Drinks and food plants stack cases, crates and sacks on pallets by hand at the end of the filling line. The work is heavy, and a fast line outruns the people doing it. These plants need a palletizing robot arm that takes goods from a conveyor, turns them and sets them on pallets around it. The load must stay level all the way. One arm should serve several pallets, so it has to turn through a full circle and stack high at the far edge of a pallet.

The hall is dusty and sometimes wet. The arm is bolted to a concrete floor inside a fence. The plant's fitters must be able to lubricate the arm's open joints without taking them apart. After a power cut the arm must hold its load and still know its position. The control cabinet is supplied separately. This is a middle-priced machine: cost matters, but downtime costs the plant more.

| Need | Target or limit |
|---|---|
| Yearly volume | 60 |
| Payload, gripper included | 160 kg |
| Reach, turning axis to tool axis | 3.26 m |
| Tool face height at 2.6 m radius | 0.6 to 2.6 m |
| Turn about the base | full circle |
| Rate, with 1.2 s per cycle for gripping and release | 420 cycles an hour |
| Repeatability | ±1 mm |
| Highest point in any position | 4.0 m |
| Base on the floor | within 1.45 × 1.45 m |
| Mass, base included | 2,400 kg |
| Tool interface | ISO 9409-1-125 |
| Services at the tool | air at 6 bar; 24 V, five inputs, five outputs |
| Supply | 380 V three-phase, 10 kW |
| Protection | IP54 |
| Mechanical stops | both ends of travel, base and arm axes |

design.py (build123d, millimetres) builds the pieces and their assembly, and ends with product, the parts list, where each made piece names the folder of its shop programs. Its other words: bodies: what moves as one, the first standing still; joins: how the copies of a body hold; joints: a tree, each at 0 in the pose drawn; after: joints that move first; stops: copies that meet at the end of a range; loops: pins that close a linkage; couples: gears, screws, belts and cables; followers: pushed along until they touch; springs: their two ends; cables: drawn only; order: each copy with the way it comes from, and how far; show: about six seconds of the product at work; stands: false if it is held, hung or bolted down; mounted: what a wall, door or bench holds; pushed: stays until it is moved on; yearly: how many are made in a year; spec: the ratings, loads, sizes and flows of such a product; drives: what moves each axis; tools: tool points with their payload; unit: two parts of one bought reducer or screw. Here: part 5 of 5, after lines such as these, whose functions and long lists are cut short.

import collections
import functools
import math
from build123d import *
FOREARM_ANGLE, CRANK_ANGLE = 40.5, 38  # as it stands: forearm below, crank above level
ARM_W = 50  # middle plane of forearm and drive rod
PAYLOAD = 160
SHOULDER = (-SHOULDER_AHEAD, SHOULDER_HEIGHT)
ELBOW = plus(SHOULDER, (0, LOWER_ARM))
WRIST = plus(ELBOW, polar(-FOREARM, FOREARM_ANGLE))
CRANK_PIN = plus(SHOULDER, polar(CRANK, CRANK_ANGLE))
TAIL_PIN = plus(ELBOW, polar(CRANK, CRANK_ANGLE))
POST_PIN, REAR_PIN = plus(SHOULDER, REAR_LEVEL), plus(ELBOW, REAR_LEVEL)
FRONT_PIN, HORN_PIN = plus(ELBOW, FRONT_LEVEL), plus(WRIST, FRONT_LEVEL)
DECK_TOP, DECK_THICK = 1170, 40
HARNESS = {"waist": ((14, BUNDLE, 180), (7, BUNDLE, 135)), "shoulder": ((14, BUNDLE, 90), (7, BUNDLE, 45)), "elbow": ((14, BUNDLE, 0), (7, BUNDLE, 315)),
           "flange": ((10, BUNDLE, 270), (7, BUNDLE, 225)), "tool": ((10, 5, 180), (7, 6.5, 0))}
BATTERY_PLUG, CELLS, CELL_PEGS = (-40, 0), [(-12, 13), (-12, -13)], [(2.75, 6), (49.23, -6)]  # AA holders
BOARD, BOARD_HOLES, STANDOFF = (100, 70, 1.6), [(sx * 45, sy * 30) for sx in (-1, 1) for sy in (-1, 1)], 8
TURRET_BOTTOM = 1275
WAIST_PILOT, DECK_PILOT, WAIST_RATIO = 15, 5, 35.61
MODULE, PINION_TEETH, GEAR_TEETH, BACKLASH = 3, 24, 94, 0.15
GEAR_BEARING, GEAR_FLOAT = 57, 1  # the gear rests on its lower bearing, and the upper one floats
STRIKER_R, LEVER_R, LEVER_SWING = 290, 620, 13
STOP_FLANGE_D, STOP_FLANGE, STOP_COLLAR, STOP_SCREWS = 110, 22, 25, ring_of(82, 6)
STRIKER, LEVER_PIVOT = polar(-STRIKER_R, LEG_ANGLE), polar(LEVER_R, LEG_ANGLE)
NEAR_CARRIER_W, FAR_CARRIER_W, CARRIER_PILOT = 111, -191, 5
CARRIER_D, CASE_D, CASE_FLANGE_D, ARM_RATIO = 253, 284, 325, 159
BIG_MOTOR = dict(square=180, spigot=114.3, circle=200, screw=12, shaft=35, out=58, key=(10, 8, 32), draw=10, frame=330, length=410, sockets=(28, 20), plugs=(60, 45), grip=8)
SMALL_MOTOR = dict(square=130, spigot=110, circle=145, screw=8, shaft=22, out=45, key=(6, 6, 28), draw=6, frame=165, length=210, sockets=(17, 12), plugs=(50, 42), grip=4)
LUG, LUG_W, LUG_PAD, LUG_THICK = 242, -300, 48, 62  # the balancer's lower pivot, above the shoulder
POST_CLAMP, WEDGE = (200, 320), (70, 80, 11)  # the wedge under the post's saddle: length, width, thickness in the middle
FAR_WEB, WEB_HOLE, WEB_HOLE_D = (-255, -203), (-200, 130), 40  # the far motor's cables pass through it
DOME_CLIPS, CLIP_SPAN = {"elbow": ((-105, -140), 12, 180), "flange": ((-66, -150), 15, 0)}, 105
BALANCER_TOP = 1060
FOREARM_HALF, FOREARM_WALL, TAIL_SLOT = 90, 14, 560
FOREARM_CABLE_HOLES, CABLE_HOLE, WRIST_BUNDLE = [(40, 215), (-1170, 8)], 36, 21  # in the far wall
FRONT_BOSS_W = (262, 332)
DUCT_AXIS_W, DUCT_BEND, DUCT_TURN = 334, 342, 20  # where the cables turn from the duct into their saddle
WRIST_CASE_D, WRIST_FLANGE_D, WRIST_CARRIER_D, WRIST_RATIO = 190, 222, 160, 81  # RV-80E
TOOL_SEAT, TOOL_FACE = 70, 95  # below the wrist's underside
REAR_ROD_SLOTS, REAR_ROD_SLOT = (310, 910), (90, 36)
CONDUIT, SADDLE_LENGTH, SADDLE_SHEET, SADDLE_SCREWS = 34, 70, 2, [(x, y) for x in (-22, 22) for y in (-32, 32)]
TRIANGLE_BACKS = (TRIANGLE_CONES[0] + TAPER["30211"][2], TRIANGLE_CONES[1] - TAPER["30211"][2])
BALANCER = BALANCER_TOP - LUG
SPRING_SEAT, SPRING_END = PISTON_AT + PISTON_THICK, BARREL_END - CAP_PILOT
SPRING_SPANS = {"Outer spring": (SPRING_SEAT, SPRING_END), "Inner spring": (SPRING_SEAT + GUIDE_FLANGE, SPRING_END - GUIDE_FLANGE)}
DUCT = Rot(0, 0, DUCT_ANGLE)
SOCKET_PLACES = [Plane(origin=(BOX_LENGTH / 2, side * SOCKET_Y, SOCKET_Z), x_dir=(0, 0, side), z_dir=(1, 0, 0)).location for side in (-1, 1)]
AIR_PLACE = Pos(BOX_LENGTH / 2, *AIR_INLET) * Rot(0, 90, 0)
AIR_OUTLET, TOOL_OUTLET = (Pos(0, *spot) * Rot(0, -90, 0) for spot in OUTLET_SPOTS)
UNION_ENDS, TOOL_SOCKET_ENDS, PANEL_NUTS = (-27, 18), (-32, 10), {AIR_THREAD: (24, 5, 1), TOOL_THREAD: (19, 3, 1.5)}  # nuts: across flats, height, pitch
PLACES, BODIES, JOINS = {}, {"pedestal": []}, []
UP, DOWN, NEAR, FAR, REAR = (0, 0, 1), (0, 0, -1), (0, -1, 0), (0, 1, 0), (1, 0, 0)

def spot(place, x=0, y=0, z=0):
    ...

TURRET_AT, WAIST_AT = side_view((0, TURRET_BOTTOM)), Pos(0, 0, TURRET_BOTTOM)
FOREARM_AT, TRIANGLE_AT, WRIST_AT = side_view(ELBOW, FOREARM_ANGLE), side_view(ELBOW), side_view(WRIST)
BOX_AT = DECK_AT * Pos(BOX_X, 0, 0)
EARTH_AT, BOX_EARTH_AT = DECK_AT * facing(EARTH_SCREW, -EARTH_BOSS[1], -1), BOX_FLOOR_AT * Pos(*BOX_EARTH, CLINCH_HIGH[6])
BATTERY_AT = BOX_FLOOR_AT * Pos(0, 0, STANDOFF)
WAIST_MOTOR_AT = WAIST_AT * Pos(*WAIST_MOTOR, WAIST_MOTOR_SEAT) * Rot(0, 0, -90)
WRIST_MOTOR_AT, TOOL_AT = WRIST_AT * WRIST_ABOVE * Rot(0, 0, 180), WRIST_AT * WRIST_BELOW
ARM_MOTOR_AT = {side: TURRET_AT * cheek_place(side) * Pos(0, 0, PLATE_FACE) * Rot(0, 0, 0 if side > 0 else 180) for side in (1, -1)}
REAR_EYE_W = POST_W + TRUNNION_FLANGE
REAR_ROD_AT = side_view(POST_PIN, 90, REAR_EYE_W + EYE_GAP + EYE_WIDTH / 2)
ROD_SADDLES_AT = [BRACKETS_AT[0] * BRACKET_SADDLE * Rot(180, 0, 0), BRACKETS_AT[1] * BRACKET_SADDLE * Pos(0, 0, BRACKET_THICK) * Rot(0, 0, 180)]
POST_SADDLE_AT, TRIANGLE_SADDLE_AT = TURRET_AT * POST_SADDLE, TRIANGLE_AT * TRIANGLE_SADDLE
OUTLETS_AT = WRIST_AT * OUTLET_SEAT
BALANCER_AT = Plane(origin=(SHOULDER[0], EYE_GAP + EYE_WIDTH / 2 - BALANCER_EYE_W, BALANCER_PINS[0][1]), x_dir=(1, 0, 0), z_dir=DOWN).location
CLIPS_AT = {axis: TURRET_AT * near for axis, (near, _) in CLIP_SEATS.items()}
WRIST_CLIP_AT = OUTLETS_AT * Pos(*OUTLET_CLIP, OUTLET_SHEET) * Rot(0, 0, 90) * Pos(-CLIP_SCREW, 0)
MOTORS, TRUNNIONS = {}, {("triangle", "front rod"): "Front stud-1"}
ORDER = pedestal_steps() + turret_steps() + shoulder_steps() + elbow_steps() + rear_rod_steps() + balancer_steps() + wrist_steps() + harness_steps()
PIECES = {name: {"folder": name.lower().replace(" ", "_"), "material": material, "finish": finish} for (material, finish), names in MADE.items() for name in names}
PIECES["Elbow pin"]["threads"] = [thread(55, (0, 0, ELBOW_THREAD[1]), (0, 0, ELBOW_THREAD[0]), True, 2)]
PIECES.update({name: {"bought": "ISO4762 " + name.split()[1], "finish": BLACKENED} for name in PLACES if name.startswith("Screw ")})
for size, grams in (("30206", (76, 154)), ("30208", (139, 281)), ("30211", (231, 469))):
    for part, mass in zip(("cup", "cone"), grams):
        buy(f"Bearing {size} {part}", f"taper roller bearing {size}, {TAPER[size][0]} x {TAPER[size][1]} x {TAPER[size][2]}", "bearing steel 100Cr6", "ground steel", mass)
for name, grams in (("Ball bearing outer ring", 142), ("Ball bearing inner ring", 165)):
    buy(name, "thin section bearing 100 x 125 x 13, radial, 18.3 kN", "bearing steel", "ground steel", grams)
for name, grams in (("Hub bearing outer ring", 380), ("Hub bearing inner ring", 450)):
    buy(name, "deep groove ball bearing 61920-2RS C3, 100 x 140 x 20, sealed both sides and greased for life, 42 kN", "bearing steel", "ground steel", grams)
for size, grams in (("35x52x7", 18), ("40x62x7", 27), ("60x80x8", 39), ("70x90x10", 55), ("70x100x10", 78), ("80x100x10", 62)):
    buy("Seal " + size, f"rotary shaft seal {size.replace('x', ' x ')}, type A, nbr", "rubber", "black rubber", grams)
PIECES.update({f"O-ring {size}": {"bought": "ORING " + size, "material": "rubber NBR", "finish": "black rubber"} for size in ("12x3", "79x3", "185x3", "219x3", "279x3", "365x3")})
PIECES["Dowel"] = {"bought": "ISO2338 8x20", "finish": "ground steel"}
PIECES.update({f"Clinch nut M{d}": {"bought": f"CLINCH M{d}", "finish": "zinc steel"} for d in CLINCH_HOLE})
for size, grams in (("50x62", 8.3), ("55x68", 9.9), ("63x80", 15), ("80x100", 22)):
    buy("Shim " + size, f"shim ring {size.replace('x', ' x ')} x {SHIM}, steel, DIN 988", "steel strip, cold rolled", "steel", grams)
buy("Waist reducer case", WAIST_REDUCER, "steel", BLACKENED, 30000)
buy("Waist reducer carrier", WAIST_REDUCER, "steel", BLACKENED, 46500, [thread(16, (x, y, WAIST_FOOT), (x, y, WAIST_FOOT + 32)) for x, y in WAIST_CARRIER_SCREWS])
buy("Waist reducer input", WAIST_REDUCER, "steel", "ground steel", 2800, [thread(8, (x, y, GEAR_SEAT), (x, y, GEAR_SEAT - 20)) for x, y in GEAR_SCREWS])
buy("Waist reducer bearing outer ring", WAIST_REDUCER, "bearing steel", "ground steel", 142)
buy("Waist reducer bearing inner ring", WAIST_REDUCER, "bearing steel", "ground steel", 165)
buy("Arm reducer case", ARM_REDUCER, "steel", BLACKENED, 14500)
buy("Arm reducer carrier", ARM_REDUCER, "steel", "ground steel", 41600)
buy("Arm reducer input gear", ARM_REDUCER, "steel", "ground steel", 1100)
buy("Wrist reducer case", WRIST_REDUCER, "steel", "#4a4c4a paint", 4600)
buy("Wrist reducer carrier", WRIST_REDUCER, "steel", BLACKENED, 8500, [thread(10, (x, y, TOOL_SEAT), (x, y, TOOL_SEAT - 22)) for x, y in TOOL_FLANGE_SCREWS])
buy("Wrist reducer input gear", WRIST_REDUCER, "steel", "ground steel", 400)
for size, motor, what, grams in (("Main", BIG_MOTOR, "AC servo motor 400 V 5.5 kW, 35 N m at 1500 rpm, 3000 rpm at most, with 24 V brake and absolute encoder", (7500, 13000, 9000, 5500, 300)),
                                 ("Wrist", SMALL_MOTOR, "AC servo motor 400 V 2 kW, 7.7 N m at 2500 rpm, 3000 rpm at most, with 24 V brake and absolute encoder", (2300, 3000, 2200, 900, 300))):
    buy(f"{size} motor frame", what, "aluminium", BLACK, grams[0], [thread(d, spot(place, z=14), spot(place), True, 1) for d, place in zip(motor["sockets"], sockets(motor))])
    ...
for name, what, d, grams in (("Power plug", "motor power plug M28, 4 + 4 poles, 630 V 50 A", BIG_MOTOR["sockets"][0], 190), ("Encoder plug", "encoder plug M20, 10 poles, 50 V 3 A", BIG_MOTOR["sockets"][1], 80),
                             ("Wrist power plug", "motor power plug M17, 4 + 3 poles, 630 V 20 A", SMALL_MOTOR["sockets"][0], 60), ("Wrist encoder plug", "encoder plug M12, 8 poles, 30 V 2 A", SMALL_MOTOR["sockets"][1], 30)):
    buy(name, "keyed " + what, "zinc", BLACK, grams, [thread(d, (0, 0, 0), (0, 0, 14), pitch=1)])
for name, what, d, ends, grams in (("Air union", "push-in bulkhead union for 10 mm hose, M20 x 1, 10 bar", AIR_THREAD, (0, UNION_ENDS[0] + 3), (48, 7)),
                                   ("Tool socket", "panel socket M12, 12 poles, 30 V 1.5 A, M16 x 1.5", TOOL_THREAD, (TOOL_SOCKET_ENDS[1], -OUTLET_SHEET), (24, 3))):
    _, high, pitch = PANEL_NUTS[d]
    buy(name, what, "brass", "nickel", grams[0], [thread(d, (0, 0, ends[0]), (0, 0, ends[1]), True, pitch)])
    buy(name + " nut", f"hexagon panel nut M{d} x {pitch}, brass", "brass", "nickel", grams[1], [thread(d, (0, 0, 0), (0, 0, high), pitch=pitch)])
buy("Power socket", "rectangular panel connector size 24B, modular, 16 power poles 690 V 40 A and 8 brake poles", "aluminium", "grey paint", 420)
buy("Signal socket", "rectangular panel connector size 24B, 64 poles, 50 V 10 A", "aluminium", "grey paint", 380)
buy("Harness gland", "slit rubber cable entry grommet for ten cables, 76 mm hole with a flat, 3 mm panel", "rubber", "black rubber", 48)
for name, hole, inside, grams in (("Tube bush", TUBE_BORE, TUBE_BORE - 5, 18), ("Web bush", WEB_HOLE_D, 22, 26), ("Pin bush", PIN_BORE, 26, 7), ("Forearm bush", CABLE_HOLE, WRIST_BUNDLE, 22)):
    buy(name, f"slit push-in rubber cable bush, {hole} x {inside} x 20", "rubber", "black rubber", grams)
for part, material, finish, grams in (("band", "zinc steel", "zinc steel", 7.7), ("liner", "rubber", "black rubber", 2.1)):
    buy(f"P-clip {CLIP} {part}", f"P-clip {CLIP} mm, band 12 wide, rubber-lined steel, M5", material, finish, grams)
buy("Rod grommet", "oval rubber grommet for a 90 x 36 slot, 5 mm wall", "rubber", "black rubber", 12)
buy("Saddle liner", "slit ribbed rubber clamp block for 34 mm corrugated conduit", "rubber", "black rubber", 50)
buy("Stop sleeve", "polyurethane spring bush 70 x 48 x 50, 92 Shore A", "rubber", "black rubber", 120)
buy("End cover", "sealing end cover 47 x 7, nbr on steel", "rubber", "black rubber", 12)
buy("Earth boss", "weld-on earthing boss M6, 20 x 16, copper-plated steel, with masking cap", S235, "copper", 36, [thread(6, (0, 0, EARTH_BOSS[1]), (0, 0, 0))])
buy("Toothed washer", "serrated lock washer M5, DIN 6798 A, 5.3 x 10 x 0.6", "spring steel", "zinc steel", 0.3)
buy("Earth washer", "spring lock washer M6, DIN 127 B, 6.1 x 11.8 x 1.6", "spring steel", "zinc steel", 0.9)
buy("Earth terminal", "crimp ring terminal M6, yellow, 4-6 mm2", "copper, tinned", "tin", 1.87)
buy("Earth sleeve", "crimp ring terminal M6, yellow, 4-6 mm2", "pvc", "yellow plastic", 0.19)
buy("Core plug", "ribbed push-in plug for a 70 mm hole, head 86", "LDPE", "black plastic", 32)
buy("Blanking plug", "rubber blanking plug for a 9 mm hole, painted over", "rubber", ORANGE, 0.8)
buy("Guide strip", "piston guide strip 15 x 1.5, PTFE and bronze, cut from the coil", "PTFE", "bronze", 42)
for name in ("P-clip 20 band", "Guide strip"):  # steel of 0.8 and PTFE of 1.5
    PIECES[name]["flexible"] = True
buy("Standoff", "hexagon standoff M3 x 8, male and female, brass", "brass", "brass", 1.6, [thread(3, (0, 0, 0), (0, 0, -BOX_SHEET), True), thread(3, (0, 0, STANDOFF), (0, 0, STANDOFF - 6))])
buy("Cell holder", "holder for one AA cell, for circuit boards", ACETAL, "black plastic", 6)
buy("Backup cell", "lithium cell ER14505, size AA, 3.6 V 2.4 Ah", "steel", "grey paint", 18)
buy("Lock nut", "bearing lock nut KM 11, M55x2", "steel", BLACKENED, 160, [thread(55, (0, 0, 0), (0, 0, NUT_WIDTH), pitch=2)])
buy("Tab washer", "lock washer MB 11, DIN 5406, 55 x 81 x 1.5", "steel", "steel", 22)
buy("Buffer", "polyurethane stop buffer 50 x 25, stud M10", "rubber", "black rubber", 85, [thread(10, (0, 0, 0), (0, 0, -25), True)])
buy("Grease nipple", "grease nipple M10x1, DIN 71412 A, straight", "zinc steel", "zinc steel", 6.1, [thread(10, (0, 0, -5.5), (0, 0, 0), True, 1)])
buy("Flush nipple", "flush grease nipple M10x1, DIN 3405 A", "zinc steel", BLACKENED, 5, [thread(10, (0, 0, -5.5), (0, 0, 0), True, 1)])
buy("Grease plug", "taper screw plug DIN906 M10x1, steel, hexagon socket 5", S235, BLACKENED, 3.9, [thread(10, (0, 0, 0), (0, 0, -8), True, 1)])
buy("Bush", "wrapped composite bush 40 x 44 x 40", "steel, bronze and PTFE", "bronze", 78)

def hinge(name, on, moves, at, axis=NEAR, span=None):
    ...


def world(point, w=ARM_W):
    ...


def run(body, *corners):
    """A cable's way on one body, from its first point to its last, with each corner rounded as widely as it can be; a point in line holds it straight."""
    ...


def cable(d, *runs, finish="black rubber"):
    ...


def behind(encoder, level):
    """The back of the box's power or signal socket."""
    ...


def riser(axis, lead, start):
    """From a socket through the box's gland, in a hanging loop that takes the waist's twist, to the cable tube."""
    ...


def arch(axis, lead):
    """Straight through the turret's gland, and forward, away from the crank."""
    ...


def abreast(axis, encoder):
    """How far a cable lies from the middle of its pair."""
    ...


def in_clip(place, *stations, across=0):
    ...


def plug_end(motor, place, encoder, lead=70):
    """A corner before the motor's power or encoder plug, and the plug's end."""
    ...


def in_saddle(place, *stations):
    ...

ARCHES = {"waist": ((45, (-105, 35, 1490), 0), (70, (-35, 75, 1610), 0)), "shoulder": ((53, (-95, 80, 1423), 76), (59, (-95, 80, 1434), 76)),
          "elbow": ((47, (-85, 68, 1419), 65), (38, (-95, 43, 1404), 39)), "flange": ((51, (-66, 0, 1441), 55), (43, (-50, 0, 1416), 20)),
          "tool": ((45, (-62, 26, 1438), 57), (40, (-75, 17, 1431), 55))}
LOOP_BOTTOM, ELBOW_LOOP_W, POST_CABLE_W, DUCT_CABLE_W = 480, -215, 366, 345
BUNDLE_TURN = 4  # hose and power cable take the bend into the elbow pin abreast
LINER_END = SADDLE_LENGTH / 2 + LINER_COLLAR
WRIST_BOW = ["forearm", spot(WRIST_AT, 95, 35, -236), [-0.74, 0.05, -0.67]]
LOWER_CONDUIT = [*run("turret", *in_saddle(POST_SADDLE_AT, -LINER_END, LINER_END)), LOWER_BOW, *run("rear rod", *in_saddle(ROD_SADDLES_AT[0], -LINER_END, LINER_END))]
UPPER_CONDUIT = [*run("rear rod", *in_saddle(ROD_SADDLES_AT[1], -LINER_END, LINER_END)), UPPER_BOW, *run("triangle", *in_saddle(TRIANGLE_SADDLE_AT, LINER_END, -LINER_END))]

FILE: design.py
def wrist_bundle():
    """Its middle line: under the crank, up the post, through the rear rod, the triangle's duct, the elbow pin and the forearm, and across the wrist's pivot to the clip there.

    Its cables and hose are pulled in before their contacts are crimped"""
    duct, (top, low), wall = TRIANGLE_AT * DUCT, FOREARM_CABLE_HOLES, ARM_W - FOREARM_HALF
    turret = run("turret", *in_clip(CLIPS_AT["flange"], CLIP_SPAN + 8, -8, -83), (45, -POST_CABLE_W, 1485), (POST_CLAMP[0], -POST_CABLE_W, 1462), *in_saddle(POST_SADDLE_AT, -47, -LINER_END))
    rod = run("rear rod", *in_saddle(ROD_SADDLES_AT[0], LINER_END, 62), spot(REAR_ROD_AT, REAR_ROD_SLOTS[0] + 25, 7), spot(REAR_ROD_AT, REAR_ROD_SLOTS[0] + 80, 3), spot(REAR_ROD_AT, REAR_ROD_SLOTS[1] - 80, 3),
              spot(REAR_ROD_AT, REAR_ROD_SLOTS[1] - 25, 7), *in_saddle(ROD_SADDLES_AT[1], -62, -LINER_END))
    triangle = run("triangle", *in_saddle(TRIANGLE_SADDLE_AT, -LINER_END, -50), spot(duct, 200, 0, DUCT_AXIS_W), *[spot(duct, x, 0, DUCT_CABLE_W) for x in (90, 0)], spot(duct, 0, 0, DUCT_CABLE_W - 32))
    forearm = [(0, 0, 200), (0, 0, ELBOW_LOOP_W), (*top, ELBOW_LOOP_W), (*top, wall - 3), (*top, wall + 17), (*top, ARM_W), (-230, 215, ARM_W), (-1050, 35, ARM_W), (*low, ARM_W), (*low, wall + 17), (*low, wall - 3)]
    return [*turret[:-1], *LOWER_CONDUIT, *rod[1:-1], *UPPER_CONDUIT, *triangle[1:], *run("forearm", *[spot(FOREARM_AT, *point) for point in forearm]), WRIST_BOW, *run("wrist", *in_clip(WRIST_CLIP_AT, -8, 8))]


def lane(stops, distance, angle):
    """The stops of a cable that lies at that distance and angle from a bundle's middle line, and follows it without twisting."""
    before = Vector(stops[0][2])
    side, own = Vector(UP).rotate(Axis((0, 0, 0), before), angle), []
    for body, at, heading in stops:
        way = Vector(heading).normalized()
        side, before = side - (before + way) * (side.dot(way) / (1 + before.dot(way))), way
        own.append([body, [round(v, 1) for v in Vector(at) + side * distance], heading])
    return own


def wrist_cable(axis, lead, start, angle, after, finish="black rubber"):
    """Hose and power cable lie side by side in the bundle, and the two thin cables in their gussets."""
    d = HARNESS[axis][lead][0]
    stops = lane(wrist_bundle(), (WRIST_BUNDLE - d) / 2 - 0.5 * (d == 10), BUNDLE_TURN + angle)
    (_, first, entry), (_, last, leaving) = stops[0], stops[-1]
    head = run("turret", *arch(axis, lead), Vector(first) - Vector(entry) * ARCHES[axis][lead][2], first)
    return cable(d, riser(axis, lead, start), head[:-1], stops, run("wrist", last, Vector(last) + Vector(leaving) * 25, *after)[1:], finish=finish)


def turret_cable(axis, encoder, level, place, held, lead=95):
    """held: its way through the clips or the bush before its plug."""
    way = [*arch(axis, encoder), *held, *plug_end(BIG_MOTOR, place, encoder, lead)]
    return cable(HARNESS[axis][encoder][0], riser(axis, encoder, behind(encoder, level)), run("turret", *way))


def through_web(encoder):
    return [spot(TURRET_AT * Pos(*WEB_HOLE), 0, abreast("shoulder", encoder), w) for w in (FAR_WEB[1] + ARCHES["shoulder"][encoder][2], *FAR_WEB[::-1], -400)]


def under_crank(encoder):
    stations = (CLIP_SPAN + 8 + ARCHES["elbow"][encoder][2], CLIP_SPAN + 8, -8, -110)
    return [*in_clip(CLIPS_AT["elbow"], *stations, across=abreast("elbow", encoder)), (12 * encoder - 210, -12 * encoder - 370, 1355)]


def earth_lead(place, level):
    end = behind(0, level)
    return cable(4.5, run("pedestal", spot(place, 26.5, 0, 2.8), spot(place, 45, 0, 2.8), (end[0] - 25, *end[1:]), end), finish="#9bb62c plastic")


CABLES = [
    *[turret_cable("waist", k, -4, WAIST_MOTOR_AT, [], 55) for k in (0, 1)],
    *[turret_cable("shoulder", k, 28, ARM_MOTOR_AT[-1], through_web(k)) for k in (0, 1)],
    *[turret_cable("elbow", k, 44, ARM_MOTOR_AT[1], under_crank(k)) for k in (0, 1)],
    wrist_cable("flange", 0, behind(0, 12), 0, plug_end(SMALL_MOTOR, WRIST_MOTOR_AT, 0, 70)),
    wrist_cable("flange", 1, behind(1, 12), 270, [spot(WRIST_AT, -235, 150, -130), *plug_end(SMALL_MOTOR, WRIST_MOTOR_AT, 1, 60)]),
    wrist_cable("tool", 0, spot(BOX_AT * AIR_PLACE, z=UNION_ENDS[0]), 180, [spot(OUTLETS_AT * AIR_OUTLET, z=UNION_ENDS[0] - z) for z in (25, 0)]),
    wrist_cable("tool", 1, behind(1, -18), 90, [spot(OUTLETS_AT * TOOL_OUTLET, z=TOOL_SOCKET_ENDS[0] - z) for z in (25, 0)]),
    cable(CONDUIT, LOWER_CONDUIT), cable(CONDUIT, UPPER_CONDUIT),  # corrugated, round the bundle where it flexes
    cable(4, run("pedestal", spot(BATTERY_AT, *BATTERY_PLUG, BOARD[2]), spot(BATTERY_AT, *BATTERY_PLUG, 55), spot(BOX_AT * SOCKET_PLACES[1], 0, -36, -45), behind(1, -36))),
    earth_lead(EARTH_AT, -30), earth_lead(BOX_EARTH_AT, -45),
]

product = {
    "name": "Four-axis palletizing robot on a pedestal",
    "yearly": 60,
    "pieces": PIECES,
    "bodies": BODIES,
    "joins": JOINS,

    "joints": [
        # the controller sets all ranges; a buffer or the stop lever stands at or just beyond each end of waist, shoulder and the linkage's fold, and at the elbow's upper end
        hinge("waist", "pedestal", "turret", (0, 0, TURRET_BOTTOM), UP, [-180, 180]),
        # each arm axis has its whole range while the other keeps crank and lower arm 21 to 156 degrees apart
        {**hinge("shoulder", "turret", "lower arm", world(SHOULDER, FAR_CARRIER_W), span=[-45, 90]), "after": {"elbow": -14}},
        {**hinge("elbow", "turret", "crank", world(SHOULDER, NEAR_CARRIER_W), span=[-15.5 - FOREARM_ANGLE, 120 - FOREARM_ANGLE]), "after": {"shoulder": 48.5}},
        hinge("forearm pivot", "lower arm", "forearm", world(ELBOW)),
        hinge("crank pin", "crank", "drive rod", world(CRANK_PIN)),
        hinge("triangle pivot", "forearm", "triangle", world(ELBOW, TRIANGLE_BACKS[0])),
        hinge("post pin", "turret", "rear rod", world(POST_PIN, REAR_EYE_W + 30)),
        hinge("wrist pivot", "forearm", "wrist", world(WRIST)),
        hinge("front pin", "triangle", "front rod", world(FRONT_PIN, FRONT_BOSS_W[0] - 30)),
        hinge("flange", "wrist", "flange", spot(TOOL_AT), UP, [-360, 360]),
        hinge("balancer pin", "lower arm", "barrel", spot(BALANCER_AT)),
        {"name": "balancer stroke", "type": "slide", "on": "barrel", "moves": "piston", "at": spot(BALANCER_AT, z=SPRING_END), "axis": list(DOWN), "range": [0, math.ceil(math.hypot(BALANCER_TOP, LUG) - BALANCER)]},
        hinge("centre gear", "turret", "centre gear", spot(WAIST_AT, z=GEAR_BEARING), UP),
        hinge("waist rotor", "turret", "waist rotor", spot(WAIST_MOTOR_AT), UP),
        hinge("shoulder rotor", "turret", "shoulder rotor", spot(ARM_MOTOR_AT[-1])),
        hinge("elbow rotor", "turret", "elbow rotor", spot(ARM_MOTOR_AT[1])),
        hinge("flange rotor", "wrist", "flange rotor", spot(WRIST_MOTOR_AT), UP),
        hinge("stop lever", "pedestal", "stop lever", (*LEVER_PIVOT, DECK_TOP + STOP_COLLAR), UP, [-LEVER_SWING, LEVER_SWING]),
    ],
    "stops": [{"joint": "stop lever", "at": side * LEVER_SWING, "between": ["Stop lever-1", post]} for side, post in ((-1, "Stop pin-1"), (1, "Stop pin-2"))],
    "followers": [{"joint": "stop lever", "between": ["Stop lever-1", "Stop sleeve-1"], "pushed": True}],
    "loops": [{"between": between, "at": at, "axis": list(NEAR)} for between, at in (
        (["drive rod", "forearm"], world(TAIL_PIN)), (["rear rod", "triangle"], world(REAR_PIN, REAR_EYE_W + 30)),
        (["front rod", "wrist"], world(HORN_PIN, FRONT_BOSS_W[0] - 30)), (["piston", "turret"], spot(BALANCER_AT, z=BALANCER)))],
    "couples": [
        {"follows": "centre gear", "drive": "waist", "ratio": -WAIST_RATIO, "between": ["Waist reducer input-1", "Waist reducer carrier-1"], "unit": True},
        {"follows": "waist rotor", "drive": "centre gear", "ratio": -GEAR_TEETH / PINION_TEETH, "between": ["Pinion-1", "Centre gear-1"]},
        {"follows": "shoulder rotor", "drive": "shoulder", "ratio": ARM_RATIO, "between": ["Arm reducer input gear-1", "Arm reducer carrier-1"], "unit": True},
        {"follows": "elbow rotor", "drive": "elbow", "ratio": ARM_RATIO, "between": ["Arm reducer input gear-2", "Arm reducer carrier-2"], "unit": True},
        {"follows": "flange rotor", "drive": "flange", "ratio": WRIST_RATIO, "between": ["Wrist reducer input gear-1", "Wrist reducer carrier-1"], "unit": True},
    ],
    # The waist is rated by its reducer, the others by their motors: 35 N m x 159 x 0.8, and 7.7 N m x 81 x 0.8.
    # With 160 kg and the arm level, gravity asks 5940 N m of the shoulder and the balancer gives 3080. The motor holds 3090 at most, at 68 degrees; the elbow holds 2760.
    # The waist swings 1500 to 3700 kg m2. The controller scales its acceleration with the reach, from 3.3 to 1.3 rad/s2, so that it asks 5000 N m at most.
    "drives": [{"joint": joint, "by": MOTORS[joint], "rated": rated, "peak": peak, "speed": speed, "brake": True}
               for joint, rated, peak, speed in (("waist", 3136, 7840, 90), ("shoulder", 4450, 11750, 100), ("elbow", 4450, 11750, 110), ("flange", 490, 1225, 195))],
    "springs": [{"copy": name + "-1", "from": ["piston", spot(BALANCER_AT, z=seat)], "to": ["barrel", spot(BALANCER_AT, z=end)]} for name, (seat, end) in SPRING_SPANS.items()],
    "tools": [{"on": "Tool flange-1", "at": spot(TOOL_AT, z=TOOL_FACE), "payload_kg": PAYLOAD}],
    "cables": CABLES,
    "order": ORDER,
    # one cycle: down to the conveyor, lift, swing, turn the load, set it on the pallet, and back; with 160 kg no drive works at more than about two thirds of its rating, rms
    "show": [{"move": {"shoulder": 35, "elbow": 20}, "seconds": 0.85}, {"move": {"shoulder": 5, "elbow": -10}, "seconds": 0.9},
             {"move": {"waist": 90, "flange": 180}, "seconds": 1.7}, {"move": {"shoulder": 70, "elbow": 15}, "seconds": 1.2},
             {"move": {"shoulder": 0, "elbow": 0}, "seconds": 1.2}, {"move": {"waist": 0, "flange": 0}, "seconds": 1.5}],
    "stands": False,
    "mounted": ["Floor plate-1"],
    # IP54 holds for the drives, pivots and connector box; the hollow links are only plugged, and the balancer breathes
    "spec": {"grams": 2115000, "volts": 380, "watts": 10000, "ip": 54, "mates": [["Tool flange-1", "PCD 125"]]},
}
